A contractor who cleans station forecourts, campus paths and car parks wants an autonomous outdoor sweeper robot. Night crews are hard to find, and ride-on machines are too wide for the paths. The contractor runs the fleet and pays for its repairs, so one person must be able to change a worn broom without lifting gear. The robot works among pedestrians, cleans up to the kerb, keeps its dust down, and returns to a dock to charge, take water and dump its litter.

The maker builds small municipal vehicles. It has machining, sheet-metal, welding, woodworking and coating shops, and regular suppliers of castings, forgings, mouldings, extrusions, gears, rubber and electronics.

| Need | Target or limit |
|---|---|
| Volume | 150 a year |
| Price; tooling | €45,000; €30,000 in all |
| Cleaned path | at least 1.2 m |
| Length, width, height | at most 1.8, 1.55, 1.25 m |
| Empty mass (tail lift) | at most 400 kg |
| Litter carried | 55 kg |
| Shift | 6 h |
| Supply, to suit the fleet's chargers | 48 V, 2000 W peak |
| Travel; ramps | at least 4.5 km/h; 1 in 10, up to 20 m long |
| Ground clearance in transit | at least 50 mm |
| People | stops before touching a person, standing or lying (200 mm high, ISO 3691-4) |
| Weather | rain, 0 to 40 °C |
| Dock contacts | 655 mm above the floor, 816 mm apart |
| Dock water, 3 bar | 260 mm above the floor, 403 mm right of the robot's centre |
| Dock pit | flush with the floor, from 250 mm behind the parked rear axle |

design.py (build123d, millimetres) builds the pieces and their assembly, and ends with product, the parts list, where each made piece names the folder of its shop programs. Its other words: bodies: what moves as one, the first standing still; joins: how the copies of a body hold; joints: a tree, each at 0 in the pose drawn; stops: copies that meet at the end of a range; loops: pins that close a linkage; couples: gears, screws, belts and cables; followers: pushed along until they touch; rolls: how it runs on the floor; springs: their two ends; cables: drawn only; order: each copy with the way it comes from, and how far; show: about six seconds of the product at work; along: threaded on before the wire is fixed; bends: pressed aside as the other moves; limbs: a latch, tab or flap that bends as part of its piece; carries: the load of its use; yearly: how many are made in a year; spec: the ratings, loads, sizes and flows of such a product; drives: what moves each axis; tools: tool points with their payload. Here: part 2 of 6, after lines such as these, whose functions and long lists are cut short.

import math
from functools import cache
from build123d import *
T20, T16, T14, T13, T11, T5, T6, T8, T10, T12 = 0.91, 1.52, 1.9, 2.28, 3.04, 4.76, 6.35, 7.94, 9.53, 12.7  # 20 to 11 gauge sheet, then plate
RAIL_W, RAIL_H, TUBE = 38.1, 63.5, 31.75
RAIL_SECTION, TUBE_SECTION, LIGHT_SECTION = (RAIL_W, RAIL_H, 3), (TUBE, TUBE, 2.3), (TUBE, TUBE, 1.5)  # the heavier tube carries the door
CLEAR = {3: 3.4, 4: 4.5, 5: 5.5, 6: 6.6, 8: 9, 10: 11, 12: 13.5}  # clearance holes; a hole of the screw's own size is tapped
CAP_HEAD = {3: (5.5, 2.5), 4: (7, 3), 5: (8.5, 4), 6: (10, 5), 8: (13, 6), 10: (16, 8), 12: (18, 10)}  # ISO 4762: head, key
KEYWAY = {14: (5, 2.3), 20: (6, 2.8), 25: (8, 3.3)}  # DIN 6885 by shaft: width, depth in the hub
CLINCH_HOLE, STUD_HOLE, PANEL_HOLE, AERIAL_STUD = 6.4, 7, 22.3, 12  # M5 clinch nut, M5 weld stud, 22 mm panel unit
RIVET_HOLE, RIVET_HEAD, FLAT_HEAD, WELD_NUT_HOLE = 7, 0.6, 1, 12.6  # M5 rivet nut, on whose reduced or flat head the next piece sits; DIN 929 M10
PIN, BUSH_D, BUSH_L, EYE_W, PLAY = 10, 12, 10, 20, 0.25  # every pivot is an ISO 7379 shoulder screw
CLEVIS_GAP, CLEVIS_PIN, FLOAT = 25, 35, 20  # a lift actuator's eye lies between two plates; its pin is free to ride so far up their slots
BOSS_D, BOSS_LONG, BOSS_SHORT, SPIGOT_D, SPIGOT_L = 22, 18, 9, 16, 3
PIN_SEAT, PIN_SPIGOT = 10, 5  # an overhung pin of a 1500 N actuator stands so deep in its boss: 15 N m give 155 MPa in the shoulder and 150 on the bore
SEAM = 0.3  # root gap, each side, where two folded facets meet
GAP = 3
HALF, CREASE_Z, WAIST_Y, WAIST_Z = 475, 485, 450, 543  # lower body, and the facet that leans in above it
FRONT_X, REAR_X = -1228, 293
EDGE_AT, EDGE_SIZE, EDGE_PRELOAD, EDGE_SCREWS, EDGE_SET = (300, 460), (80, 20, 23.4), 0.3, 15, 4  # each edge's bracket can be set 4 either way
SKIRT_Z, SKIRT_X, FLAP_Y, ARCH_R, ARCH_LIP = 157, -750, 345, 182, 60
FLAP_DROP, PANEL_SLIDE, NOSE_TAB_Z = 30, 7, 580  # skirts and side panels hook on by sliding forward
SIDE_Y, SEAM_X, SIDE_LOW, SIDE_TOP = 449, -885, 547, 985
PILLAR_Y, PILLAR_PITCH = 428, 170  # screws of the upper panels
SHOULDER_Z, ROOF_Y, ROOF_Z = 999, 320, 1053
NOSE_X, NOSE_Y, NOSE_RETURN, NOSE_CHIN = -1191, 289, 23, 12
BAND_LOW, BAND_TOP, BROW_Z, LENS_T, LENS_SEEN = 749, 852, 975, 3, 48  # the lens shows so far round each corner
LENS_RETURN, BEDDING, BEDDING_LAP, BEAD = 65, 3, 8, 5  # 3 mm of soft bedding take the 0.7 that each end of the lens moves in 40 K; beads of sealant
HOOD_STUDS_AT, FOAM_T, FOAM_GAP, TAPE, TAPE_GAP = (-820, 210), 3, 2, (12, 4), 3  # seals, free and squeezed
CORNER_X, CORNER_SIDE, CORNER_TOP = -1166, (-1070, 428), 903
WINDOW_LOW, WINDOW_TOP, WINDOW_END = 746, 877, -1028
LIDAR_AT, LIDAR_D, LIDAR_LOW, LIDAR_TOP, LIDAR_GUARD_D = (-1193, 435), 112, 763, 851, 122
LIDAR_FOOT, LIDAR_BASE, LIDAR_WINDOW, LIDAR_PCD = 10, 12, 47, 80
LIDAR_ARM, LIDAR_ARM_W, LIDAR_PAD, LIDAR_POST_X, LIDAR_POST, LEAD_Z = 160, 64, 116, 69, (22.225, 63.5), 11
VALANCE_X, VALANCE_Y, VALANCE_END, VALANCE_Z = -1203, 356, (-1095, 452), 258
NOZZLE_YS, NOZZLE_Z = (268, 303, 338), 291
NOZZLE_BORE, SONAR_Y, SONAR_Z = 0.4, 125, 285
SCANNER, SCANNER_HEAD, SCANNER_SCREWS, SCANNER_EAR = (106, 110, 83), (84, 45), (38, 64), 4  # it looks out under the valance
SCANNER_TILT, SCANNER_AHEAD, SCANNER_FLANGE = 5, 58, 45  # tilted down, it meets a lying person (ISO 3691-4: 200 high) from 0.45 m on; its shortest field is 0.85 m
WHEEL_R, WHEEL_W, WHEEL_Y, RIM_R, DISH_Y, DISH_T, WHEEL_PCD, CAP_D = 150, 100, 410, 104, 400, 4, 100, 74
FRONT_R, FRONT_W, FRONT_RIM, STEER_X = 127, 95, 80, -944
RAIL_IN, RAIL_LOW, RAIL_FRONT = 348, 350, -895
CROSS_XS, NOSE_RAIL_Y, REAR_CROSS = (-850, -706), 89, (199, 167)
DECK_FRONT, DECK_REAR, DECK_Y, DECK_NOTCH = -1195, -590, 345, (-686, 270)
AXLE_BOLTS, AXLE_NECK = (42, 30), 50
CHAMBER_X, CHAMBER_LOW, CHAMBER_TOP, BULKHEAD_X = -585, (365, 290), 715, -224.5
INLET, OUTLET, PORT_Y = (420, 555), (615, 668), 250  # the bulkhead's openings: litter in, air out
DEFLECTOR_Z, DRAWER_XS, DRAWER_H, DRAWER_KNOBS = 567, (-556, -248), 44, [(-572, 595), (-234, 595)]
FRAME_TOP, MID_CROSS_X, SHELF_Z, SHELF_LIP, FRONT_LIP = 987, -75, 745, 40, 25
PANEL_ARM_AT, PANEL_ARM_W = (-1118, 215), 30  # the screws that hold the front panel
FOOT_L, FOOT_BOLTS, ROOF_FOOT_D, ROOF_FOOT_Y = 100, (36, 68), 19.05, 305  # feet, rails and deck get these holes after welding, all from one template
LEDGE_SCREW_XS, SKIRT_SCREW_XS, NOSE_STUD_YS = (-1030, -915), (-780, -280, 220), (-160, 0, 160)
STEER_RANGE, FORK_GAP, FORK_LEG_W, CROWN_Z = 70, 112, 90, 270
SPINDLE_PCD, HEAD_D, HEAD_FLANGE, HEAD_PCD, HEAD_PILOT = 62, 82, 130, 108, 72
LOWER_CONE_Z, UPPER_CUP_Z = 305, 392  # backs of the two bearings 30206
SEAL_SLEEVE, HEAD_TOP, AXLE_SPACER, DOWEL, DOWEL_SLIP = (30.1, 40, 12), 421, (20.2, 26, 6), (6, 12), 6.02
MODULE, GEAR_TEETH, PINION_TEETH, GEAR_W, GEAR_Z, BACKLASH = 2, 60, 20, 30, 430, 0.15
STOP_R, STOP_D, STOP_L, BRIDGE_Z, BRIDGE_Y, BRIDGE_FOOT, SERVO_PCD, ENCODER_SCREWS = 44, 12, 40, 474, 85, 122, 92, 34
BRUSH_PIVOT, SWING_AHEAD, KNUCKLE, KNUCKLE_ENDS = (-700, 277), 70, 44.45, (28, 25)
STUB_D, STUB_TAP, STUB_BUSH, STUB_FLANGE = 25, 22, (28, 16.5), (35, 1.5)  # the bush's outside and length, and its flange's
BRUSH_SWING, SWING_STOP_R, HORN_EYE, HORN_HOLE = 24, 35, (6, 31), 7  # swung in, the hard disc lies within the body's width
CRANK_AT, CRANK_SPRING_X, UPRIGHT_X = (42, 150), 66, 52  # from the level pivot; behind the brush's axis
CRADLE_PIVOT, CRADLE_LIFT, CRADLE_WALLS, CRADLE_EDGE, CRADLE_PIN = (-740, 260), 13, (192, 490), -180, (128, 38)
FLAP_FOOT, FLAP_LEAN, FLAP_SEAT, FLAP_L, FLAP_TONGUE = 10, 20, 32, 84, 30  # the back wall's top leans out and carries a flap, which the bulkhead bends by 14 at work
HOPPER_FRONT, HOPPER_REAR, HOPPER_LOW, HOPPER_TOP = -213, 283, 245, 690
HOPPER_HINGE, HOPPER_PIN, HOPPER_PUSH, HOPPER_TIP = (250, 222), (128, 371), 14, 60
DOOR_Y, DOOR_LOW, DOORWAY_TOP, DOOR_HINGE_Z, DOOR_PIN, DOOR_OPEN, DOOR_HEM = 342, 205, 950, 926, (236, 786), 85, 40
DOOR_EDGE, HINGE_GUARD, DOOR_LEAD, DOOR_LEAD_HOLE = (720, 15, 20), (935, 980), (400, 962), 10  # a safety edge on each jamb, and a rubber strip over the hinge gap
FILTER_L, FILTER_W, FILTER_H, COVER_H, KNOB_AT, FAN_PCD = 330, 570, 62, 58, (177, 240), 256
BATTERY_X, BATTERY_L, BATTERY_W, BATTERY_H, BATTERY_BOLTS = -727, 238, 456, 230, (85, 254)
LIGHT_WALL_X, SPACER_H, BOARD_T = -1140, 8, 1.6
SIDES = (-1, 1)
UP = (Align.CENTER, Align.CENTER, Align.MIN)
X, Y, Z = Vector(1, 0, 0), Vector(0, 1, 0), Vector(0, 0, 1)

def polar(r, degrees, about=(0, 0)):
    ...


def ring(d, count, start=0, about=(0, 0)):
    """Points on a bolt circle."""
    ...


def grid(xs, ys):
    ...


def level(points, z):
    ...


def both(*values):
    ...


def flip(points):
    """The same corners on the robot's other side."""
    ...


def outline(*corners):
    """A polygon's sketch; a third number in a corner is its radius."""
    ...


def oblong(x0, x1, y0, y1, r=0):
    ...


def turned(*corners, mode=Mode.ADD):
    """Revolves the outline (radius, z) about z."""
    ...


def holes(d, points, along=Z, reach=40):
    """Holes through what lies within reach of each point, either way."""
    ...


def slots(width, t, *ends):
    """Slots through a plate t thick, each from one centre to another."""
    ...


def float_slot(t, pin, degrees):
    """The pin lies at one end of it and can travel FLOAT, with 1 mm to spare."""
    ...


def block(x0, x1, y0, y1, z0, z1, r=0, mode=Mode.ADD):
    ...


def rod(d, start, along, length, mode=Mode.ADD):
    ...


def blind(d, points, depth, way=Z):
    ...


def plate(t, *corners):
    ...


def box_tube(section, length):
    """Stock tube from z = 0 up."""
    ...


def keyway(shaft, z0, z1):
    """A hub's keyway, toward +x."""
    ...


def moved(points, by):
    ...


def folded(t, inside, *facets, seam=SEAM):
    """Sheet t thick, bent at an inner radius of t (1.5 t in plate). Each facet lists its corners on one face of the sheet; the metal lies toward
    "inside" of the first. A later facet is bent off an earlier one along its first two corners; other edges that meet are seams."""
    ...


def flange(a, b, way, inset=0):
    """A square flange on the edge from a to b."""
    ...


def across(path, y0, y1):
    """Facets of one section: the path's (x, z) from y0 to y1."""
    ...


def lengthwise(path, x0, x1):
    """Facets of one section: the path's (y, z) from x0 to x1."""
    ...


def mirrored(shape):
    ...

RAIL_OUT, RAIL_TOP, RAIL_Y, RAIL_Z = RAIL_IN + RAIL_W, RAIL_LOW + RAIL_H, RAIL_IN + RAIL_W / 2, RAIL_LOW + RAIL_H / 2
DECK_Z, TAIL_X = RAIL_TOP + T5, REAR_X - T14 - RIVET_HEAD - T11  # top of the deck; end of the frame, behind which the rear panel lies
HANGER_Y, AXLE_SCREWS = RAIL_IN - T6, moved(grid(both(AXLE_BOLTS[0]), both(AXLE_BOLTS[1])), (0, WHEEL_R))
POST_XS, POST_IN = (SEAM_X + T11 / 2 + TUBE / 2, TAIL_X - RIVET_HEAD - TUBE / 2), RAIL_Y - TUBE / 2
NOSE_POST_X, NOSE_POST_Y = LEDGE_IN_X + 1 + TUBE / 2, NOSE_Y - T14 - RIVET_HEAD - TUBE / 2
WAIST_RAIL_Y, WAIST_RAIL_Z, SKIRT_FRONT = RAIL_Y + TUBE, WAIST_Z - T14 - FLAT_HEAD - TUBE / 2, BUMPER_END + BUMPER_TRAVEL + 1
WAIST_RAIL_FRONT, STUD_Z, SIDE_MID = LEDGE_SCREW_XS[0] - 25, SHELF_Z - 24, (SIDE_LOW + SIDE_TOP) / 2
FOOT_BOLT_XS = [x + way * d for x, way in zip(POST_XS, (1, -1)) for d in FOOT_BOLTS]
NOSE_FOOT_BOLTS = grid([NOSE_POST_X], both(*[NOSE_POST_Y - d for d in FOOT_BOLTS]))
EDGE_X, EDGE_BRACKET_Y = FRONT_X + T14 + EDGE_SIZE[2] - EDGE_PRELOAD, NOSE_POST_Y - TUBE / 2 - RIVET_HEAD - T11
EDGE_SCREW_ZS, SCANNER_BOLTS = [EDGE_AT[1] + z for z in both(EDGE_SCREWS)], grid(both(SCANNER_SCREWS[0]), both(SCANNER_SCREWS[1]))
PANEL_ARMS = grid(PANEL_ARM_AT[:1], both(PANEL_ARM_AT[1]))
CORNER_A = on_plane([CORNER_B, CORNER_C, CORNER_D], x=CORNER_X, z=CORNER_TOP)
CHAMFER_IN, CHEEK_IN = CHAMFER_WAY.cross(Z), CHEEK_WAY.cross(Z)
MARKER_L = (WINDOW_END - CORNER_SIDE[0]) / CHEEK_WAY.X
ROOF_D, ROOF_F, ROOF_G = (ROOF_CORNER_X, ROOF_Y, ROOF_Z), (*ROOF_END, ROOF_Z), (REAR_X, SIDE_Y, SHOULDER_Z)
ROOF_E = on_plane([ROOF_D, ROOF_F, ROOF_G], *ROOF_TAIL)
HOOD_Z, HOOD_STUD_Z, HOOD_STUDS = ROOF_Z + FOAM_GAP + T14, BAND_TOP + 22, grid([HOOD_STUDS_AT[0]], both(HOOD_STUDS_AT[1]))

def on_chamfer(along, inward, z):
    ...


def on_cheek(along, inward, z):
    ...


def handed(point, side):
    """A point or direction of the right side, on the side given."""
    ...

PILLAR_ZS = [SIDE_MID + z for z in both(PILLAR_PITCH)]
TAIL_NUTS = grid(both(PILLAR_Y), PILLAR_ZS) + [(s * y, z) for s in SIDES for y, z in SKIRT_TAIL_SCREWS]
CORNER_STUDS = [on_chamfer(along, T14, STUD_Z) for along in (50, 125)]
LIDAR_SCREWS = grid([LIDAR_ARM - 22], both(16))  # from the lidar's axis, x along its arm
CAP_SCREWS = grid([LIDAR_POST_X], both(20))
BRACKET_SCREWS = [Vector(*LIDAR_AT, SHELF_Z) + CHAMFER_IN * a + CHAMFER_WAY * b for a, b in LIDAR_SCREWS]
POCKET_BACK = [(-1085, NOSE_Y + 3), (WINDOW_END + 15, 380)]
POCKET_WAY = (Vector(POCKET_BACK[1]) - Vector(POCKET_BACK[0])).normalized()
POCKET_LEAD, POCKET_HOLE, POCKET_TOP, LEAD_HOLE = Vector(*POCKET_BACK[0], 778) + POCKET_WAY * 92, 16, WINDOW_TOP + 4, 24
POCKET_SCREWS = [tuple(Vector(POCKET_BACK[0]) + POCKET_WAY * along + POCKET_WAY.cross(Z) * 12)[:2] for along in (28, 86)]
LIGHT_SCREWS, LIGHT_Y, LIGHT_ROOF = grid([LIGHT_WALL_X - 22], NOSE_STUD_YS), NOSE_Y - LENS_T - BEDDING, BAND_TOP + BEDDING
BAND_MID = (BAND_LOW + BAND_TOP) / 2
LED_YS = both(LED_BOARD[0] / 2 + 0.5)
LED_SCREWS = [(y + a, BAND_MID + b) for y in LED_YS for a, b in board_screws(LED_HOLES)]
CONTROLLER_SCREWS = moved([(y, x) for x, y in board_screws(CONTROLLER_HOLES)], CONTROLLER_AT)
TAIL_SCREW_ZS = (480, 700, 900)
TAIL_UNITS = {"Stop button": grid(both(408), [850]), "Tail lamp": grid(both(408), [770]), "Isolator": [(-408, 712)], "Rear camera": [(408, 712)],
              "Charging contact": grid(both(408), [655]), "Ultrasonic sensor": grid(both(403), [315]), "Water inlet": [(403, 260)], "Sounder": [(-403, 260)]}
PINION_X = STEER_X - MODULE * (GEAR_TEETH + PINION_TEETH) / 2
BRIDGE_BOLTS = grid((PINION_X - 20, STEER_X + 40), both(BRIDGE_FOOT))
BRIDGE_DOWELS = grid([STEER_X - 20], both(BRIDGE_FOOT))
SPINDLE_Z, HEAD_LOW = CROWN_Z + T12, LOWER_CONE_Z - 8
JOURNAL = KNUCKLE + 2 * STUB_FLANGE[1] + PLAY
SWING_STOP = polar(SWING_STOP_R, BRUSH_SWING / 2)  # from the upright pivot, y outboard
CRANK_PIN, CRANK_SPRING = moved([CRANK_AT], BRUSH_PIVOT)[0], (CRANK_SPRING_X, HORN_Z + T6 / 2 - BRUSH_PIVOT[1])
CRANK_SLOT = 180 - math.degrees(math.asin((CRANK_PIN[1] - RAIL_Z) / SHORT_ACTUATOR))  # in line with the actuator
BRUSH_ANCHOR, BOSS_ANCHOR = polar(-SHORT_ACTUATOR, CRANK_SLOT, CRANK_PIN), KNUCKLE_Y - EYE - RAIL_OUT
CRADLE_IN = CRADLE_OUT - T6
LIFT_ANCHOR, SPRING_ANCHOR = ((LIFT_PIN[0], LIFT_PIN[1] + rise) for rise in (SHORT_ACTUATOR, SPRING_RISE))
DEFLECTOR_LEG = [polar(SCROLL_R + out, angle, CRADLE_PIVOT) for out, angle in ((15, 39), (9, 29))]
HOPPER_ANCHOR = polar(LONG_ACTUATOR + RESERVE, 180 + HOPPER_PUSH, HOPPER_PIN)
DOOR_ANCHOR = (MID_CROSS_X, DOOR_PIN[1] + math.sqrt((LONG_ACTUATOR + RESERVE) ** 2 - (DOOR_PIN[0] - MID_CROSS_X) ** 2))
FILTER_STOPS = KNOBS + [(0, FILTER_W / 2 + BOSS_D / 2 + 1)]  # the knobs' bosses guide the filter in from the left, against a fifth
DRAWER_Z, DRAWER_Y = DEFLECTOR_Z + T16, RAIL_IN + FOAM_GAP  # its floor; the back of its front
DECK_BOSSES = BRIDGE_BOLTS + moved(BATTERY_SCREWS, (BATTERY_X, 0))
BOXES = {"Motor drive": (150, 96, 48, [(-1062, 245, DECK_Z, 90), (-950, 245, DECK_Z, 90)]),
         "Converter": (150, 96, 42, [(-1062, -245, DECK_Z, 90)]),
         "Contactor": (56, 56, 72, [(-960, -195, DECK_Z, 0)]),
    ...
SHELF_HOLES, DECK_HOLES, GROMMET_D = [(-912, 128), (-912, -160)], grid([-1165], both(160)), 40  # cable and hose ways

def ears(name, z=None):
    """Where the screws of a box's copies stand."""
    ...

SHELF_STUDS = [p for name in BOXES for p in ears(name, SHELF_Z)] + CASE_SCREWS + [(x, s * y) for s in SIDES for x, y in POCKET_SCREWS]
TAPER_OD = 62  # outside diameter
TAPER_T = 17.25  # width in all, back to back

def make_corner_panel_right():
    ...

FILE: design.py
@cache
def make_rear_panel():
    """Drawn as (y, z). It frames the door and carries the lamps, stop buttons and docking fittings"""
    under, hip = T14 + 0.6, Vector(ROOF_F) + (Vector(ROOF_E) - Vector(ROOF_F)) * (REAR_X - ROOF_F[0]) / (ROOF_E[0] - ROOF_F[0])
    half = [(DOOR_Y + GAP, DOORWAY_TOP, 4), (DOOR_Y + GAP, SKIRT_Z, 4), (HALF - 4, SKIRT_Z, 4), (HALF - 4, CREASE_Z - 1), (SIDE_Y - 4, WAIST_Z),
            (SIDE_Y - 4, SHOULDER_Z - under), (hip.Y, hip.Z - under)]
    with BuildPart() as part:
        plate(T11, *half, *[(-p[0], *p[1:]) for p in half[::-1]])
        holes(CLEAR[5], grid(both(RAIL_Y), TAIL_SCREW_ZS))
        holes(RIVET_HOLE, TAIL_NUTS)
        holes(PANEL_HOLE, [p for places in TAIL_UNITS.values() for p in places])
        holes(DOOR_LEAD_HOLE, grid(both(DOOR_LEAD[0]), DOOR_LEAD[1:]))
    return part.part


@cache
def make_light_lens():
    a, b, c, d = [(0, y, z) for y, z in ((-NOSE_Y, 0), (NOSE_Y, 0), (NOSE_Y, BAND_TOP - BAND_LOW), (-NOSE_Y, BAND_TOP - BAND_LOW))]
    with BuildPart() as part:
        folded(LENS_T, X, [a, b, c, d], flange(b, c, X * LENS_RETURN), flange(d, a, X * LENS_RETURN))
    return part.part


@cache
def make_marker_lens():
    with BuildPart() as part:
        block(1, MARKER_L - 0.5, 0.5, WINDOW_TOP - WINDOW_LOW - 0.5, 0, LENS_T, 1)
    return part.part


@cache
def make_light_housing():
    """A channel that holds the light boards and carries the lens on all its edges; the hood's front pegs go into its upper flange"""
    low = SHELF_Z + T14
    wall, top, brim = across([(LIGHT_WALL_X, low), (LIGHT_WALL_X, LIGHT_ROOF), (NOSE_X + T14, LIGHT_ROOF), (NOSE_X + T14, LIGHT_ROOF + 34)], -LIGHT_Y, LIGHT_Y)
    floor, = across([(LIGHT_WALL_X, low), (NOSE_X + LENS_T + BEDDING, low)], -LIGHT_Y, LIGHT_Y)
    ends = [flange((LIGHT_WALL_X, y, low), (LIGHT_WALL_X, y, LIGHT_ROOF), X * 18, 6) for y in both(LIGHT_Y)]
    with BuildPart() as part:
        folded(T14, X, wall, top, brim, floor, *ends)
        holes(5, level(LIGHT_SCREWS, SHELF_Z), reach=5)
        holes(STUD_HOLE, [(NOSE_X, y, HOOD_STUD_Z) for y in NOSE_STUD_YS], X, 8)
        holes(CLEAR[3], [(LIGHT_WALL_X, *p) for p in LED_SCREWS], X, 3)
        holes(LEAD_HOLE, [(LIGHT_WALL_X, y, BAND_MID) for y in LED_YS], X, 3)  # plugs of the boards
    return part.part


@cache
def make_lens_bedding():
    """An unbroken soft bead behind the lens's four edges, which holds it and seals the housing"""
    x, y, end, top = NOSE_X + LENS_T, NOSE_Y - LENS_T, NOSE_X + LENS_RETURN, LIGHT_ROOF + 1
    with BuildPart() as part:
        extrude(Plane.XY.offset(SHELF_Z) * outline((end, -y), (end, y), (x, y, LENS_T), (x, -y, LENS_T)), top - SHELF_Z, dir=Z)
        block(x + BEDDING_LAP, end, 1.5 - LIGHT_Y, LIGHT_Y - 1.5, SHELF_Z, top, mode=Mode.SUBTRACT)
        block(x, LIGHT_WALL_X + 2, -y, y, BAND_LOW + BEDDING_LAP, BAND_TOP - BEDDING_LAP, mode=Mode.SUBTRACT)
        add(make_light_housing(), mode=Mode.SUBTRACT)
    return part.part


def pocket_plan(z):
    """The corners of a corner window's liner, from the light band round to the marker lens."""
    inset = LENS_T + 0.1
    return [Vector(on_chamfer(0, inset + 2, z).X, POCKET_BACK[0][1], z), *map(Vector, level(POCKET_BACK, z)), on_cheek(MARKER_L + 8, inset, z), on_cheek(3, inset, z)]


@cache
def make_lidar_pocket_right():
    """Lines the corner window. Its four walls are one strip, without a seam down to the floor; the marker lens is glued to the outer one."""
    low, high, behind = pocket_plan(SHELF_Z + T14), pocket_plan(POCKET_TOP), POCKET_WAY.cross(Z)
    walls = [[high[a], low[a], low[b], high[b]] for a, b in ((1, 2), (1, 0), (2, 3), (3, 4))]
    with BuildPart() as part:
        folded(T14, -behind, *walls, high[1:] + high[:1], flange(low[1], low[2], behind * 22, 6))
        block(NOSE_X, NOSE_X + LENS_SEEN, NOSE_Y, NOSE_Y + 10, SHELF_Z, BAND_TOP + 1, mode=Mode.SUBTRACT)  # the light band shows here
        holes(CLEAR[5], level(POCKET_SCREWS, SHELF_Z), reach=5)
        holes(POCKET_HOLE, [POCKET_LEAD], behind, 8)  # lidar lead
    return part.part


@cache
def make_lidar_pocket_left():
    return mirrored(make_lidar_pocket_right())


def bead(path, width, z0, z1):
    """Lies to the left of the path's corners."""
    for a, b in zip(path, path[1:]):
        left = Z.cross(b - a).normalized() * width
        extrude(Plane.XY.offset(z0) * outline(*[(p.X, p.Y) for p in (a, b, b + left, a + left)]), z1 - z0, dir=Z)


@cache
def make_shelf_sealant():
    """One unbroken dam between the weather and the electronics: behind the light housing, and round each corner window's liner"""
    seen, cheek, wall, foot = NOSE_X + LENS_SEEN, NOSE_X + NOSE_RETURN, POCKET_BACK[0][1] + T14, SHELF_Z + BEAD
    plan, brow = pocket_plan(0), [on_cheek(MARKER_L + 14, 1, 0), on_cheek(0, 1, 0), on_chamfer(0, 1, 0)]
    with BuildPart(mode=Mode.PRIVATE) as right:
        block(LIGHT_WALL_X + 0.5, LIGHT_WALL_X + T14 + BEAD, 0, NOSE_Y, SHELF_Z, foot + BEAD)
        block(LIGHT_WALL_X + 0.5, NOSE_X + LENS_RETURN + 2 * BEAD, LIGHT_Y - T14 - BEAD, NOSE_Y, SHELF_Z, foot + BEAD)
        bead([Vector(seen, plan[0].Y), *plan[1:]], T14 + BEAD, SHELF_Z, foot)
        block(seen, NOSE_X + LENS_RETURN + BEAD, LIGHT_Y, wall, SHELF_Z, BAND_TOP + BEAD)  # between the lens's end and the liner
        block(cheek, seen, NOSE_Y - LENS_T, wall, BAND_TOP, BAND_TOP + BEAD)
        block(cheek, cheek + 2 * BEAD, NOSE_Y - LENS_T, CORNER_A[1] + 2, BAND_TOP, CORNER_TOP - T14)  # the hood's cheek butts on it
        bead(brow, 3 * BEAD, POCKET_TOP - 1, POCKET_TOP + BEAD)
        bead([brow[0], on_cheek(MARKER_L + 1, 1, 0)], T14 + 1, SHELF_Z, POCKET_TOP)
        block(NOSE_X, seen, NOSE_Y - LENS_T, wall, SHELF_Z, BAND_TOP, mode=Mode.SUBTRACT)
        for piece in (make_light_housing(), make_lens_bedding(), Pos(NOSE_X, 0, BAND_LOW) * make_light_lens(), make_lidar_pocket_right(), make_corner_panel_right()):
            add(piece, mode=Mode.SUBTRACT)
    dam = right.solids().sort_by(SortBy.VOLUME)[-1]
    with BuildPart() as part:
        add([dam, dam.mirror(Plane.XZ)])
    return part.part


def keyhole(length, width, radius):
    """A disc about the lidar's axis with an arm toward +x."""
    with BuildSketch(mode=Mode.PRIVATE) as sketch:
        Circle(LIDAR_GUARD_D / 2)
        add(oblong(0, length, -width / 2, width / 2, 6))
        fillet([v for v in sketch.vertices() if abs(abs(v.Y) - width / 2) < 1e-3 and v.X < LIDAR_GUARD_D / 2], radius)
    return sketch.sketch


LIDAR_RISE = LIDAR_LOW - SHELF_Z


@cache
def make_lidar_bracket():
    with BuildPart() as part:
        extrude(keyhole(LIDAR_ARM, LIDAR_ARM_W, 12), LIDAR_FOOT)
        extrude(keyhole(LIDAR_ARM, LIDAR_ARM_W, 12) & oblong(LIDAR_PAD, 2 * LIDAR_ARM, -LIDAR_ARM, LIDAR_ARM), LIDAR_RISE, dir=-Z)
        holes(CLEAR[6], LIDAR_SCREWS)
        holes(CLEAR[5], ring(LIDAR_PCD, 3, 60) + CAP_SCREWS)
    return part.part


LIDAR_POST_H = LIDAR_BASE + LIDAR_WINDOW
LIDAR_CAP_H, LIDAR_RECESS, LIDAR_CAP_TAP, LIDAR_CAP_EDGE = LIDAR_TOP - LIDAR_LOW - LIDAR_FOOT - LIDAR_POST_H, (LIDAR_D + 2, 15), 12.5, 3


@cache
def make_lidar_post():
    """Stands behind the lidar and passes its lead."""
    with BuildPart() as part:
        Box(*LIDAR_POST, LIDAR_POST_H, align=UP)
        holes(CLEAR[5], moved(CAP_SCREWS, (-LIDAR_POST_X, 0)), reach=LIDAR_POST_H)
        holes(16, [(0, 0, LEAD_Z)], X)
    return part.part


def cap_plan():
    return keyhole(LIDAR_PAD + 14, LIDAR_ARM_W, 12)


@cache
def make_lidar_cap():
    with BuildPart() as part:
        extrude(cap_plan(), LIDAR_CAP_H)
        fillet(part.edges().group_by(Axis.Z)[-1], LIDAR_CAP_EDGE)
        rod(LIDAR_RECESS[0], (0, 0, 0), Z, LIDAR_RECESS[1], Mode.SUBTRACT)
        blind(5, CAP_SCREWS, LIDAR_CAP_TAP)
        blind(4.2, CAP_SCREWS, LIDAR_CAP_TAP + 2.5)
    return part.part


# ---- Chassis and upper frame. Tubes run along z; upright plates are drawn as (x, z) of the body, level ones as (x, y)
@cache
def make_rail():
    with BuildPart() as part:
        box_tube(RAIL_SECTION, TAIL_X - RAIL_FRONT)
        holes(CLEAR[8], [(0, RAIL_H / 2, x - RAIL_FRONT) for x in FOOT_BOLT_XS], Y, 5)
        holes(CAP_HEAD[8][0] + 2, [(0, -RAIL_H / 2, x - RAIL_FRONT) for x in FOOT_BOLT_XS], Y, 5)  # the screws' heads pass the lower wall
        holes(SPIGOT_D + 0.5, [(0, 0, BRUSH_ANCHOR[0] - RAIL_FRONT)], X)  # the brush actuator's boss goes into either side
        holes(20, [(0, HOPPER_PIN[1] - RAIL_Z, HOPPER_PIN[0] - RAIL_FRONT)], X)  # lets the hopper actuator's screw in
    return part.part


@cache
def make_plain_tube(section, length):
    with BuildPart() as part:
        box_tube(section, length)
    return part.part


def make_cross_member():
    return make_plain_tube(RAIL_SECTION, 2 * RAIL_IN)


def make_rear_cross_member():
    return make_plain_tube(RAIL_SECTION, 2 * HANGER_Y)


def make_nose_rail():
    return make_plain_tube(RAIL_SECTION, CROSS_XS[0] - RAIL_W / 2 - VALANCE_X - T11)


@cache
def make_nose_cross():
    """Closes the box of tubes round the steering head."""
    return make_plain_tube(RAIL_SECTION, 2 * NOSE_RAIL_Y - RAIL_W)


@cache
def make_deck():
    notch_x, notch_y = DECK_NOTCH  # for the broom's actuator and spring
    half = [(DECK_FRONT, DECK_Y, 20), (notch_x, DECK_Y, 0), (notch_x, notch_y, 8), (DECK_REAR, notch_y, 4)]
    with BuildPart() as part:
        plate(T5, *half, *flip(half)[::-1])
        holes(DOWEL[0], BRIDGE_DOWELS)
        holes(HEAD_PILOT + 0.3, [(STEER_X, 0)])
        holes(CLEAR[8], ring(HEAD_PCD, 6, 30, (STEER_X, 0)) + NOSE_FOOT_BOLTS)
        holes(SPIGOT_D + 0.2, DECK_BOSSES)
        holes(5, [p for name in BOXES for p in ears(name, DECK_Z)])
        holes(GROMMET_D, DECK_HOLES)
        for x0, x1 in ((-90, -10), (55, 112)):  # these air the battery
            block(BATTERY_X + x0, BATTERY_X + x1, -205, 205, 0, T5, 20, Mode.SUBTRACT)
    return part.part


@cache
def make_valance():
    plan = [(VALANCE_END[0], -VALANCE_END[1]), (VALANCE_X, -VALANCE_Y), (VALANCE_X, VALANCE_Y), VALANCE_END]
    left, front, right = [[(*a, VALANCE_Z), (*a, RAIL_TOP), (*b, RAIL_TOP), (*b, VALANCE_Z)] for a, b in zip(plan, plan[1:])]
    with BuildPart() as part:
        folded(T11, X, front, left[::-1], right)
        holes(CLEAR[8], [(VALANCE_X, y, NOZZLE_Z) for y in both(*NOZZLE_YS)], X, 5)
        holes(PANEL_HOLE, [(VALANCE_X, y, SONAR_Z) for y in both(SONAR_Y)], X, 5)
    return part.part


@cache
def make_scanner_plate():
    """Its flange is welded to the front of the nose cross, and its bend gives the scanner its tilt."""
    half, (x, z) = SCANNER_SCREWS[1] + 10, polar(SCANNER_FLANGE, 90 - SCANNER_TILT)
    seat, = across([(-SCANNER[0] / 2, 0), (SCANNER_AHEAD, 0)], -half, half)
    with BuildPart() as part:
        folded(T5, Z, seat, flange(*seat[2:], Vector(x, 0, z), 24))
        holes(5, SCANNER_BOLTS)
        holes(70, [(0, 0)])  # drains
    return part.part


@cache
def make_axle_hanger():
    top, low, slot, tail = RAIL_TOP - 10, WHEEL_R - 55, AXLE_NECK / 2 + 0.25, REAR_CROSS[0] + 30
    with BuildPart() as part:
        plate(T6, (HOPPER_FRONT, top, 6), (tail, top, 6), (tail, low + 30, 10), (60, low, 10), (-60, low, 10), (HOPPER_FRONT, 270, 10))
        holes(2 * slot, [(0, WHEEL_R)])
        block(-slot, slot, low - 1, WHEEL_R, 0, T6, mode=Mode.SUBTRACT)
        holes(CLEAR[10], AXLE_SCREWS)
        holes(SPIGOT_D + 0.2, [HOPPER_ANCHOR])
        holes(90, grid((-75, 40, 155), [285]))
        holes(20, [HOPPER_PIN])  # lets the actuator's screw in
    return part.part


@cache
def make_hinge_lug():
    """Carries the hopper on the rear cross member."""
    (x, z), root, low = HOPPER_HINGE, REAR_CROSS[0] + RAIL_W / 2, REAR_CROSS[1] - 26
    with BuildPart() as part:
        plate(T8, (root, low), (root + 16, low, 4), (x + 18, z - 25, 10), (x + 18, z + 18, 16), (x - 18, z + 18, 16), (root, z - 24))
        holes(BUSH_D, [HOPPER_HINGE])
    return part.part


@cache
def make_cradle_ear():
    (x, z), top, back = CRADLE_PIVOT, RAIL_TOP - 10, CROSS_XS[1] - RAIL_W / 2 - 8
    with BuildPart() as part:
        plate(T8, (back - 70, top, 4), (back, top, 4), (back, RAIL_LOW - 20, 20), (x + 20, z + 20, 20), (x + 20, z - 20, 18), (x - 20, z - 20, 18), (back - 70, RAIL_LOW, 20))
        holes(BUSH_D, [CRADLE_PIVOT])
    return part.part


POST_FOOT = (DECK_NOTCH[0] - 64, DECK_NOTCH[0] - 8)


@cache
def make_lift_post():
    """Two of them hold the broom actuator's pin, which rides up their slots when the road lifts the broom."""
    (x, z), (x0, x1) = LIFT_ANCHOR, POST_FOOT
    with BuildPart() as part:
        plate(T5, (x0, DECK_Z), (x1, DECK_Z), (x1, z - 36, 12), (x - 30, z - 14, 20), (x + 16, z - 14, 8), (x + 16, z + FLOAT + 15, 14), (x - 60, z + FLOAT + 15, 30), (x0, z - 20, 30))
        float_slot(T5, LIFT_ANCHOR, 90)
    return part.part


@cache
def make_spring_post():
    """Holds the spring that carries most of the cradle's weight."""
    (x, z), (x0, x1) = SPRING_ANCHOR, POST_FOOT
    with BuildPart() as part:
        plate(T8, (x0, DECK_Z), (x1, DECK_Z), (x + 22, z + 2, 16), (x - 8, z + 24, 16))
        holes(SPIGOT_D + 0.2, [SPRING_ANCHOR])
    return part.part


@cache
def make_brush_bracket():
    """Carries the level pivot of a side brush."""
    (x, z), top = BRUSH_PIVOT, RAIL_TOP - 20
    with BuildPart() as part:
        plate(T12, (x - 55, top, 4), (x - 55, RAIL_LOW, 20), (x - 24, z - 25, 20), (x + 24, z - 25, 20), (x + 55, RAIL_LOW, 20), (x + 55, top, 4))
        holes(STUB_D + 0.2, [BRUSH_PIVOT])
    return part.part


def boss_outline(length, spigot=SPIGOT_L, seat=0):
    bore = [(PIN / 2 + 0.5, length), (PIN / 2, length - 0.5), (PIN / 2, length - seat)] if seat else []
    return [(4, -spigot), (SPIGOT_D / 2 - 0.5, -spigot), (SPIGOT_D / 2, 0.5 - spigot), (SPIGOT_D / 2, 0), (BOSS_D / 2, 0), (BOSS_D / 2, length - 0.5), (BOSS_D / 2 - 0.5, length),
            *bore, (4, length - seat)]


@cache
def make_boss(*sizes):
    """Welded on by its spigot; tapped M8 for a shoulder screw, whose shoulder may stand in a counterbore."""
    with BuildPart() as part:
        turned(*boss_outline(*sizes))
    return part.part


def make_long_boss():
    return make_boss(BOSS_LONG)


def make_short_boss():
    return make_boss(BOSS_SHORT)


def make_pin_boss():
    return make_boss(BOSS_LONG, PIN_SPIGOT, PIN_SEAT)


def make_anchor_boss():
    return make_boss(BOSS_ANCHOR, SPIGOT_L, PIN_SEAT)


CHAMBER_IN = RAIL_IN - T16


@cache
def make_chamber():
    """Front and sides of the throat above the broom and of the dust box under the filter."""
    front = [(CHAMBER_X, y, z) for y, z in ((-RAIL_IN, CHAMBER_LOW[0]), (RAIL_IN, CHAMBER_LOW[0]), (RAIL_IN, CHAMBER_TOP), (-RAIL_IN, CHAMBER_TOP))]
    side = [front[1], front[2], (BULKHEAD_X + T11 + 6, RAIL_IN, CHAMBER_TOP), (BULKHEAD_X + T11 + 6, RAIL_IN, CHAMBER_LOW[1]), (CHAMBER_X + 70, RAIL_IN, CHAMBER_LOW[1])]
    with BuildPart() as part:
        folded(T16, X, front, side, flip(side))
        extrude(Plane.XZ.offset(RAIL_IN) * oblong(DRAWER_XS[0] - 3, DRAWER_XS[1] + 3, DRAWER_Z - 1, DRAWER_Z + DRAWER_H + 4, 1), T16, dir=Y, mode=Mode.SUBTRACT)
        holes(RIVET_HOLE, [(x, -RAIL_IN, z) for x, z in DRAWER_KNOBS], Y, 5)
    return part.part

def ports(t):
    for low, high in (INLET, OUTLET):
        block(-PORT_Y, PORT_Y, low, high, 0, t, 12, Mode.SUBTRACT)


@cache
def make_bulkhead():
    """Its tongue keeps the throat flap on it when the broom sinks into a hollow."""
    with BuildPart() as part:
        block(-CHAMBER_IN, CHAMBER_IN, CHAMBER_LOW[1], CHAMBER_TOP, 0, T11)
        block(6 - CRADLE_IN, CRADLE_IN - 6, CHAMBER_LOW[1] - FLAP_TONGUE, INLET[0], 0, T11, 6)
        ports(T11)
    return part.part


@cache
def make_deflector():
    """Roof of the throat and floor of the dust box. Its leg laps the cradle's front wall over the whole lift, so that the fan draws through the broom."""
    with BuildPart() as part:
        folded(T16, Z, *across([(BULKHEAD_X, DEFLECTOR_Z), (CHAMBER_X + T16 + 1.1, DEFLECTOR_Z), *DEFLECTOR_LEG], -CHAMBER_IN, CHAMBER_IN))
    return part.part


@cache
def make_dust_drawer():
    """Catches what the shaker drops, and is drawn out to the left."""
    a, b, c, d = [(x, y, DRAWER_Z) for x, y in (*grid(DRAWER_XS, [-DRAWER_Y]), *grid(DRAWER_XS[::-1], [CHAMBER_IN - 4]))]
    with BuildPart() as part:
        folded(T16, Z, [a, b, c, d], flange(b, c, Z * DRAWER_H), flange(d, a, Z * DRAWER_H), flange(c, d, Z * DRAWER_H, T16 + 2 * SEAM))
    return part.part


def drawer_face(t):
    block(DRAWER_KNOBS[0][0] - 11, DRAWER_KNOBS[1][0] + 11, DRAWER_Z - 12, DRAWER_Z + DRAWER_H + 16, 0, t, 6)


@cache
def make_drawer_front():
    with BuildPart() as part:
        drawer_face(T11)
        holes(CLEAR[5], DRAWER_KNOBS)
    return part.part


@cache
def make_drawer_gasket():
    with BuildPart() as part:
        drawer_face(FOAM_T)
        block(DRAWER_XS[0] - 2, DRAWER_XS[1] + 2, DRAWER_Z - 2, DRAWER_Z + DRAWER_H + 2, 0, FOAM_T, 2, Mode.SUBTRACT)
        holes(RIVET_HOLE + 2, DRAWER_KNOBS)
    return part.part


@cache
def make_filter_seat():
    with BuildPart() as part:
        block(-KNOB_AT[0] - 18, KNOB_AT[0] + 18, -RAIL_IN - 5, RAIL_IN + 5, 0, T5, 4)
        block(20 - FILTER_L / 2, FILTER_L / 2 - 20, 20 - FILTER_W / 2, FILTER_W / 2 - 20, 0, T5, 10, Mode.SUBTRACT)
        holes(SPIGOT_D + 0.2, FILTER_STOPS)
    return part.part


POST_LOW = RAIL_TOP + T8


def make_front_post():
    return make_plain_tube(LIGHT_SECTION, FRAME_TOP - POST_LOW)


@cache
def make_rear_post():
    """Its x points to the rear. The door's hinge boss goes into either side."""
    with BuildPart() as part:
        box_tube(TUBE_SECTION, FRAME_TOP - POST_LOW)
        holes(RIVET_HOLE, [(TUBE / 2, 0, z - POST_LOW) for z in TAIL_SCREW_ZS], X, 4)
        holes(SPIGOT_D + 0.5, [(0, 0, DOOR_HINGE_Z - POST_LOW)], Y)
    return part.part


@cache
def make_nose_post():
    """Its x points outboard."""
    with BuildPart() as part:
        box_tube(LIGHT_SECTION, SHELF_Z - T11 - DECK_Z - T8)
        holes(RIVET_HOLE, [(x, 0, z - DECK_Z - T8) for x, z in [(TUBE / 2, NOSE_TAB_Z), *grid([-TUBE / 2], EDGE_SCREW_ZS)]], X, 4)
    return part.part


@cache
def make_edge_bracket():
    """Stands on a nose post's inner side, on the frame that carries the bumper; it is slid forward until its safety edge touches the bumper."""
    front, end = EDGE_X - NOSE_POST_X, EDGE_AT[0] + EDGE_SIZE[0] / 2 + 2 - EDGE_BRACKET_Y
    with BuildPart() as part:
        folded(T11, Z, *across([(TUBE / 2, 0), (front, 0), (front, end)], -EDGE_SCREWS - 10, EDGE_SCREWS + 10))
        slots(CLEAR[5], T11, *[((-EDGE_SET, y), (EDGE_SET, y)) for y in both(EDGE_SCREWS)])
    return part.part


def make_top_rail():
    return make_plain_tube(LIGHT_SECTION, POST_XS[1] - POST_XS[0] - TUBE)


def make_cross_tube():
    return make_plain_tube(LIGHT_SECTION, 2 * POST_IN)


@cache
def make_roof_bearer():
    with BuildPart() as part:
        box_tube(LIGHT_SECTION, 2 * POST_IN)
        for d, wall in ((CLEAR[6], TUBE / 2), (CAP_HEAD[6][0] + 2, -TUBE / 2)):  # the screws' heads pass the lower wall
            holes(d, [(0, wall, POST_IN + y) for y in both(ROOF_FOOT_Y)], Y, 4)
    return part.part


@cache
def make_waist_rail():
    with BuildPart() as part:
        box_tube(LIGHT_SECTION, TAIL_X - WAIST_RAIL_FRONT)
        holes(RIVET_HOLE, [(0, TUBE / 2, x - WAIST_RAIL_FRONT) for x in LEDGE_SCREW_XS + SKIRT_SCREW_XS], Y, 4)
    return part.part


NOSE_TUBE_HALF = NOSE_POST_Y + 30


def make_nose_tube():
    """The front of the bumper's ledge slides on it."""
    return make_plain_tube(LIGHT_SECTION, 2 * NOSE_TUBE_HALF)


@cache
def make_frame_foot():
    with BuildPart() as part:
        block(-TUBE / 2, FOOT_L - TUBE / 2, -RAIL_W / 2, RAIL_W / 2, 0, T8, 2)
        holes(8, grid(FOOT_BOLTS, [0]))
        holes(12, [(0, 0)])  # drains the post
    return part.part


@cache
def make_pillar_strip():
    """Lies in the seam between corner panel and side panel, and carries both. Drawn as (y, z)."""
    with BuildPart() as part:
        block(POST_IN + 6, SIDE_Y - 4, SIDE_LOW, SIDE_TOP - 4, 0, T11, 2)
        holes(CLEAR[5], grid([PILLAR_Y], PILLAR_ZS))
    return part.part


@cache
def make_door_anchor():
    (x, z), top = DOOR_ANCHOR, FRAME_TOP - TUBE
    with BuildPart() as part:
        plate(T8, (x - 20, z - 20, 18), (x + 20, z - 20, 18), (x + 45, top, 20), (x + 45, top + 24, 4), (x + TUBE / 2, top + 24), (x + TUBE / 2, top), (x - 20, top))
        holes(SPIGOT_D + 0.2, [DOOR_ANCHOR])
    return part.part


@cache
def make_shelf():
    """Carries the electronics, light band and lidars. The corner panels' studs pass through its two side lips, and the front panel lies on the third."""
    x0, x1, y = NOSE_X + T14, POST_XS[0] + TUBE / 2, NOSE_Y - 6
    a, b = on_chamfer(6, T14, SHELF_Z), on_chamfer(156, T14, SHELF_Z)
    half = [(x0, y, SHELF_Z), (a.X - 2, y, SHELF_Z), tuple(a), tuple(b), (WINDOW_END + 14, b.Y + 4, SHELF_Z), (SEAM_X - 10, DECK_Y, SHELF_Z), (x1, DECK_Y, SHELF_Z)]
    lip = [tuple(p) for p in flange(a, b, -Z * SHELF_LIP, 14)]
    with BuildPart() as part:
        folded(T11, -Z, half + flip(half)[::-1], flange(half[0], flip(half)[0], -Z * FRONT_LIP, y - PANEL_ARM_AT[1] + PANEL_ARM_W / 2 + 5), lip, flip(lip))
        for side in SIDES:
            holes(STUD_HOLE, [handed(p, side) for p in CORNER_STUDS], handed(CHAMFER_IN, side), 5)
            holes(CLEAR[6], [handed(p, side) for p in BRACKET_SCREWS], reach=5)
        for d, points in ((5, SHELF_STUDS), (3, CONTROLLER_SCREWS), (CLEAR[5], LIGHT_SCREWS), (CLEAR[6], PANEL_ARMS), (GROMMET_D, SHELF_HOLES),
                          (12, grid(LEDGE_SCREW_XS[:1], both(WAIST_RAIL_Y)))):  # the last pass a driver
            holes(d, [(*p, SHELF_Z) for p in points], reach=5)
    return part.part


@cache
def make_lidar_doubler():
    """Under the shelf: takes a lidar bracket's screws and leads its load into the nose post. The left one is turned over."""
    (x, y), (bx, by, _) = (NOSE_POST_X + TUBE / 2, NOSE_POST_Y + TUBE / 2), BRACKET_SCREWS[1]
    with BuildPart() as part:
        plate(T8, (x, y - 29), (x + 25, y - 29, 6), (bx + 24, by - 3, 8), (bx - 5, by + 20, 8), (x - 19, y + 12, 6), (x - 19, y), (x, y))
        holes(6, [(p.X, p.Y) for p in BRACKET_SCREWS])
    return part.part


ROOF_FOOT_H, ROOF_FOOT_TAP = ROOF_Z - T14 - FRAME_TOP, 18


@cache
def make_roof_foot():
    with BuildPart() as part:
        Cylinder(ROOF_FOOT_D / 2, ROOF_FOOT_H, align=UP)
        rod(6, (0, 0, 0), Z, ROOF_FOOT_TAP, Mode.SUBTRACT)
        rod(5, (0, 0, 0), Z, ROOF_FOOT_TAP + 3, Mode.SUBTRACT)
    return part.part


# ---- Steering and wheels
SPINDLE_TOP, GEAR_SEAT, ENCODER_SEAT, SPINDLE_FLANGE = BRIDGE_Z + 29, 25, 15, (80, 10)
SLEEVE_Z = UPPER_CUP_Z + TAPER_T
NUT_Z, CLIP_Z = SLEEVE_Z + SEAL_SLEEVE[2], GEAR_Z + GEAR_W
KEY_L, KEY_DEPTH = 28, 4
# From the flange up: a 40 x 62 lip seal's land, the seats of two bearings 30206 and of the upper seal's sleeve, M30 x 1.5 for a KM6 nut, the gear's and the encoder's seats
SPINDLE = [(0, -6), (14.5, -6), (15, -5.5), (15, 0), *grid([SPINDLE_FLANGE[0] / 2], (0, SPINDLE_FLANGE[1])), (20, SPINDLE_FLANGE[1]),
           *moved([(20, LOWER_CONE_Z - 0.8), (19.2, LOWER_CONE_Z), (15.01, LOWER_CONE_Z), (15.01, NUT_Z - 4), (15, NUT_Z - 3), (15, GEAR_Z - 1), (14, GEAR_Z),
                   *grid([GEAR_SEAT / 2 - 0.01], (GEAR_Z, CLIP_Z + 3.5)), (GEAR_SEAT / 2 - 0.5, CLIP_Z + 4), *grid([ENCODER_SEAT / 2], (CLIP_Z + 4, SPINDLE_TOP - 0.5)),
                   (ENCODER_SEAT / 2 - 0.5, SPINDLE_TOP), (0, SPINDLE_TOP)], (0, -SPINDLE_Z))]
CLIP_GROOVE = (23.9, 1.3)


@cache
def make_spindle():
    with BuildPart() as part:
        turned(*SPINDLE)
        turned(*grid([CLIP_GROOVE[0] / 2], (CLIP_Z - SPINDLE_Z, CLIP_Z - SPINDLE_Z + CLIP_GROOVE[1])), *grid([20], (CLIP_Z - SPINDLE_Z + CLIP_GROOVE[1], CLIP_Z - SPINDLE_Z)), mode=Mode.SUBTRACT)
        holes(8, ring(SPINDLE_PCD, 4, 45), reach=11)
        with BuildSketch(Plane.YZ.offset(GEAR_SEAT / 2 - KEY_DEPTH)):
            with Locations((0, GEAR_Z + GEAR_W / 2 - SPINDLE_Z)):
                SlotOverall(KEY_L, KEYWAY[GEAR_SEAT][0], rotation=90)
        extrude(amount=10, mode=Mode.SUBTRACT)
    return part.part


HEAD_FLANGE_T, CUP_R = 14, TAPER_OD / 2 - 0.02
# Heights from the underside of the deck
HEAD = moved([(CUP_R + 0.8, HEAD_LOW), (HEAD_D / 2 - 1, HEAD_LOW), (HEAD_D / 2, HEAD_LOW + 1), (HEAD_D / 2, RAIL_TOP - HEAD_FLANGE_T, 3), *grid([HEAD_FLANGE / 2], (RAIL_TOP - HEAD_FLANGE_T, RAIL_TOP)),
              *grid([HEAD_PILOT / 2], (RAIL_TOP, HEAD_TOP - 0.5)), (HEAD_PILOT / 2 - 0.5, HEAD_TOP), (CUP_R + 0.5, HEAD_TOP), *grid([CUP_R], (HEAD_TOP - 0.5, UPPER_CUP_Z)),
              *grid([CUP_R - 4], (UPPER_CUP_Z, LOWER_CONE_Z + TAPER_T)), *grid([CUP_R], (LOWER_CONE_Z + TAPER_T, HEAD_LOW + 0.8))], (0, -RAIL_TOP))


@cache
def make_steering_head():
    with BuildPart() as part:
        turned(*HEAD)
        holes(8, ring(HEAD_PCD, 6, 30), reach=15)
    return part.part


def sleeve_outline(bore, outside, length):
    r, out = bore / 2, outside / 2
    return [(r + 0.4, 0), (out - 0.5, 0), (out, 0.5), (out, length - 0.5), (out - 0.5, length), (r + 0.4, length), (r, length - 0.4), (r, 0.4)]


@cache
def make_sleeve(size):
    with BuildPart() as part:
        turned(*sleeve_outline(*size))
    return part.part


def make_seal_sleeve():
    """Between the upper bearing and its nut; the upper lip seal runs on it."""
    return make_sleeve(SEAL_SLEEVE)


def make_axle_spacer():
    """Between a front wheel bearing's inner ring and the fork's leg."""
    return make_sleeve(AXLE_SPACER)


def involute(teeth):
    """The outline of a 20 degree spur gear with a tooth on +x."""
    pitch = MODULE * teeth / 2
    base, root, tip = pitch * math.cos(math.radians(20)), pitch - 1.25 * MODULE, pitch + MODULE
    roll = lambda r: math.tan(a := math.acos(min(1, base / r))) - a
    half = lambda r: math.degrees((math.pi * MODULE / 2 - BACKLASH) / 2 / pitch + roll(pitch) - roll(r))
    radii = [max(base, root) + (tip - max(base, root)) * k / 4 for k in range(5)]
    edges = []
    for k in range(teeth):
        mid = 360 * k / teeth
        rise, fall = ([polar(r, mid + way * half(r)) for r in radii] for way in SIDES)
        edges += [Edge.make_spline([Vector(p) for p in flank]) for flank in (rise, fall[::-1])] + [Edge.make_three_point_arc(rise[-1], polar(tip, mid), fall[-1])]
        feet = polar(root, mid + half(root)), polar(root, mid + 360 / teeth - half(root))
        edges.append(Edge.make_three_point_arc(feet[0], polar(root, mid + 180 / teeth), feet[1]))
        if root < base:
            edges += [Edge.make_line(fall[0], feet[0]), Edge.make_line(feet[1], polar(base, mid + 360 / teeth - half(base)))]
    return Face(Wire(edges))


PINION_BORE, PINION_W = 14, GEAR_W + 2


def gear_blank(teeth, bore, width):
    r = bore / 2
    return [(r + 0.5, 0), *grid([MODULE * (teeth + 2) / 2], (0, width)), (r + 0.5, width), (r, width - 0.5), (r, 0.5)]


def spur_gear(teeth, bore, width):
    extrude(involute(teeth), width, dir=Z)
    blank = gear_blank(teeth, bore, width)
    turned((0, 0), (0, width), *blank[3:], blank[0], mode=Mode.SUBTRACT)
    keyway(bore, 0, width)


@cache
def make_steering_gear():
    with BuildPart() as part:
        spur_gear(GEAR_TEETH, GEAR_SEAT, GEAR_W)
        holes(STOP_D, [(STOP_R, 0)])  # reamed for the stop pin
    return part.part


@cache
def make_steering_pinion():
    with BuildPart() as part:
        spur_gear(PINION_TEETH, PINION_BORE, PINION_W)
    return part.part


@cache
def make_steering_bridge():
    """Covers the gears and carries the servo and the encoder; its curved slot stops the steering 3 degrees past the range. About the steering axis, on the deck."""
    h, foot = BRIDGE_Z - DECK_Z, BRIDGE_FOOT + 16
    x0, x1, servo = PINION_X - STEER_X - 52, STOP_R + 28, (PINION_X - STEER_X, 0)
    ends = [flange((x, -BRIDGE_Y, h), (x, BRIDGE_Y, h), Z * (2 - h), 13) for x in (x0, x1)]
    with BuildPart() as part:
        folded(T5, -Z, *lengthwise([(-BRIDGE_Y, h), (BRIDGE_Y, h), (BRIDGE_Y, T5), (foot, T5)], x0, x1), *lengthwise([(-BRIDGE_Y, h), (-BRIDGE_Y, T5), (-foot, T5)], x0, x1), *ends)
        holes(DOWEL_SLIP, moved(BRIDGE_DOWELS, (-STEER_X, 0)), reach=8)
        holes(CLEAR[8], moved(BRIDGE_BOLTS, (-STEER_X, 0)), reach=8)
        for d, points in ((50.2, [servo]), (5, ring(SERVO_PCD, 4, 45, servo)), (22, [(0, 0)]), (4, [(-12, y) for y in both(ENCODER_SCREWS)])):
            holes(d, [(*p, h) for p in points], reach=8)
        with BuildSketch(Plane.XY.offset(h)):
            SlotArc(Edge.make_three_point_arc(polar(STOP_R, -STEER_RANGE - 2), (STOP_R, 0), polar(STOP_R, STEER_RANGE + 2)), STOP_D + 1.5)
        extrude(amount=-T5, mode=Mode.SUBTRACT)
    return part.part


@cache
def make_fork_crown():
    with BuildPart() as part:
        block(-FORK_LEG_W / 2, FORK_LEG_W / 2, -FORK_GAP / 2, FORK_GAP / 2, 0, T12)
        holes(30.2, [(0, 0)])
        holes(CLEAR[8], ring(SPINDLE_PCD, 4, 45))
    return part.part


@cache
def make_fork_leg():
    half, top = FORK_LEG_W / 2, CROWN_Z + T12 - 4 - FRONT_R
    with BuildPart() as part:
        block(-half, half, 0, top, 0, T10)
        Cylinder(half, T10, align=UP)
        holes(CLEAR[12], [(0, 0)])
    return part.part


FRONT_SEAT, AXLE_TAP = 36, 24  # two bearings 6204 stand this far from the middle; both ends are tapped M12
FRONT_AXLE = [(0, -FORK_GAP / 2), (9.5, -FORK_GAP / 2), (10.005, 0.5 - FORK_GAP / 2), (10.005, -FRONT_SEAT), (12.5, -FRONT_SEAT), (12.5, FRONT_SEAT), (10.005, FRONT_SEAT), (10.005, FORK_GAP / 2 - 0.5), (9.5, FORK_GAP / 2), (0, FORK_GAP / 2)]


@cache
def make_front_axle():
    with BuildPart() as part:
        turned(*FRONT_AXLE)
        for side in SIDES:
            rod(12, (0, 0, side * FORK_GAP / 2), -Z * side, AXLE_TAP, Mode.SUBTRACT)
            rod(10.2, (0, 0, side * FORK_GAP / 2), -Z * side, AXLE_TAP + 6, Mode.SUBTRACT)
    return part.part


HUB_Y, HUB_PILOT, HUB_FLANGE, HALF_SHAFT, CAP_H = 353, 60, 12, 25, 19  # the pilot is as long as the flange is thick
HUB_L = DISH_Y - DISH_T - HUB_Y
REAR_HUB = [(HALF_SHAFT / 2 + 0.5, 0), (23, 0), (24, 1), (24, HUB_L - HUB_FLANGE, 3), (62, HUB_L - HUB_FLANGE), (62, HUB_L), (HUB_PILOT / 2, HUB_L), (HUB_PILOT / 2, HUB_L + HUB_FLANGE - 1),
            (HUB_PILOT / 2 - 1, HUB_L + HUB_FLANGE), (22, HUB_L + HUB_FLANGE), (22, HUB_L), (HALF_SHAFT / 2, HUB_L), (HALF_SHAFT / 2, 0.5)]


@cache
def make_rear_hub():
    with BuildPart() as part:
        turned(*REAR_HUB)
        keyway(HALF_SHAFT, 0, HUB_L)
        holes(10, [(*p, HUB_L) for p in ring(WHEEL_PCD, 4, 45)], reach=13)
    return part.part


CAP_REBATE = 3  # round the cap's foot, for the levers that lift it before the wheel comes off
HUB_CAP = [(HUB_PILOT / 2 + 0.5, 0), *grid([CAP_D / 2 - CAP_REBATE], (0, CAP_REBATE)), (CAP_D / 2, CAP_REBATE), (CAP_D / 2, CAP_H - 5, 6), (16, CAP_H, 40), (0, CAP_H),
           (0, HUB_FLANGE), (HUB_PILOT / 2 - 0.045, HUB_FLANGE), (HUB_PILOT / 2 - 0.045, 0.5)]


@cache
def make_hub_cap():
    with BuildPart() as part:
        turned(*HUB_CAP)
    return part.part


# ---- Side brushes
LIFT_ROOT, SWING_ROOT = T12 + 3, 2 * T6 + TUBE + 3  # each stub stands out of its plate for the weld


def stub_outline(root):
    r = STUB_D / 2 - 0.02
    return [(0, -root), (r - 0.5, -root), (r, 0.5 - root), (r, JOURNAL - 1), (r - 1, JOURNAL), (0, JOURNAL)]


@cache
def make_stub(root):
    """Welded in by its root; the knuckle turns on its journal."""
    with BuildPart() as part:
        turned(*stub_outline(root))
        rod(10, (0, 0, JOURNAL), -Z, STUB_TAP, Mode.SUBTRACT)
        rod(8.5, (0, 0, JOURNAL), -Z, STUB_TAP + 4, Mode.SUBTRACT)
    return part.part


def make_lift_stub():
    return make_stub(LIFT_ROOT)


def make_swing_stub():
    return make_stub(SWING_ROOT)


@cache
def make_knuckle():
    """Square bar; z runs forward from the level pivot and y outboard, so the left one is turned over."""
    with BuildPart() as part:
        block(-KNUCKLE / 2, KNUCKLE / 2, -KNUCKLE / 2, KNUCKLE / 2, -KNUCKLE_ENDS[0], SWING_AHEAD + KNUCKLE_ENDS[1])
        holes(STUB_BUSH[0], [(0, 0, 0)], Y)
        holes(STUB_BUSH[0], [(0, 0, SWING_AHEAD)], X)
        holes(STOP_D, [(0, SWING_STOP[1], SWING_AHEAD - SWING_STOP[0])], X)
    return part.part


@cache
def make_brush_crank():
    """About the level pivot. Two stand on the knuckle; the actuator's pin pulls at the end of their slots and leaves the brush free to rise."""
    (x, z), (sx, sz), foot = CRANK_AT, CRANK_SPRING, KNUCKLE / 2
    with BuildPart() as part:
        plate(T5, (-18, foot), (KNUCKLE_ENDS[0] - 4, foot), (sx + 15, sz - 14, 12), (sx + 15, sz + 15, 12), (x + 4, z - 40, 20), (x + 18, z + 10, 13), (x - 32, z + 24, 13))
        float_slot(T5, CRANK_AT, CRANK_SLOT)
        holes(SPIGOT_D + 0.2, [CRANK_SPRING])
    return part.part


@cache
def make_arm_heel():
    """Under the arm, about the upright pivot; its curved slot ends the swing both ways."""
    half = BRUSH_SWING / 2 - math.degrees(0.2 / SWING_STOP_R)
    with BuildPart() as part:
        plate(T6, (-55, -TUBE / 2, 3), (0, -22, 20), (SWING_STOP_R + 13, -22, 18), (SWING_STOP_R + 13, 22, 18), (0, 22, 20), (-55, TUBE / 2, 3))
        holes(STUB_D + 0.2, [(0, 0)])
        with BuildSketch():
            SlotArc(Edge.make_three_point_arc(polar(SWING_STOP_R, -half), (SWING_STOP_R, 0), polar(SWING_STOP_R, half)), STOP_D + 0.42)
        extrude(amount=T6, mode=Mode.SUBTRACT)
    return part.part


@cache
def make_arm_horn():
    """On top of the arm; the spring hooks into its eye. +y points outboard, and the left one is turned over."""
    x, y = HORN_EYE
    with BuildPart() as part:
        plate(T6, (-55, -TUBE / 2, 3), (20, -22, 18), (20, 12, 10), (x + 10, y + 10, 9), (x - 12, y + 10, 9), (-20, TUBE / 2 + 3, 10), (-55, TUBE / 2, 3))
        holes(STUB_D + 0.2, [(0, 0)])
        holes(HORN_HOLE, [HORN_EYE])
    return part.part
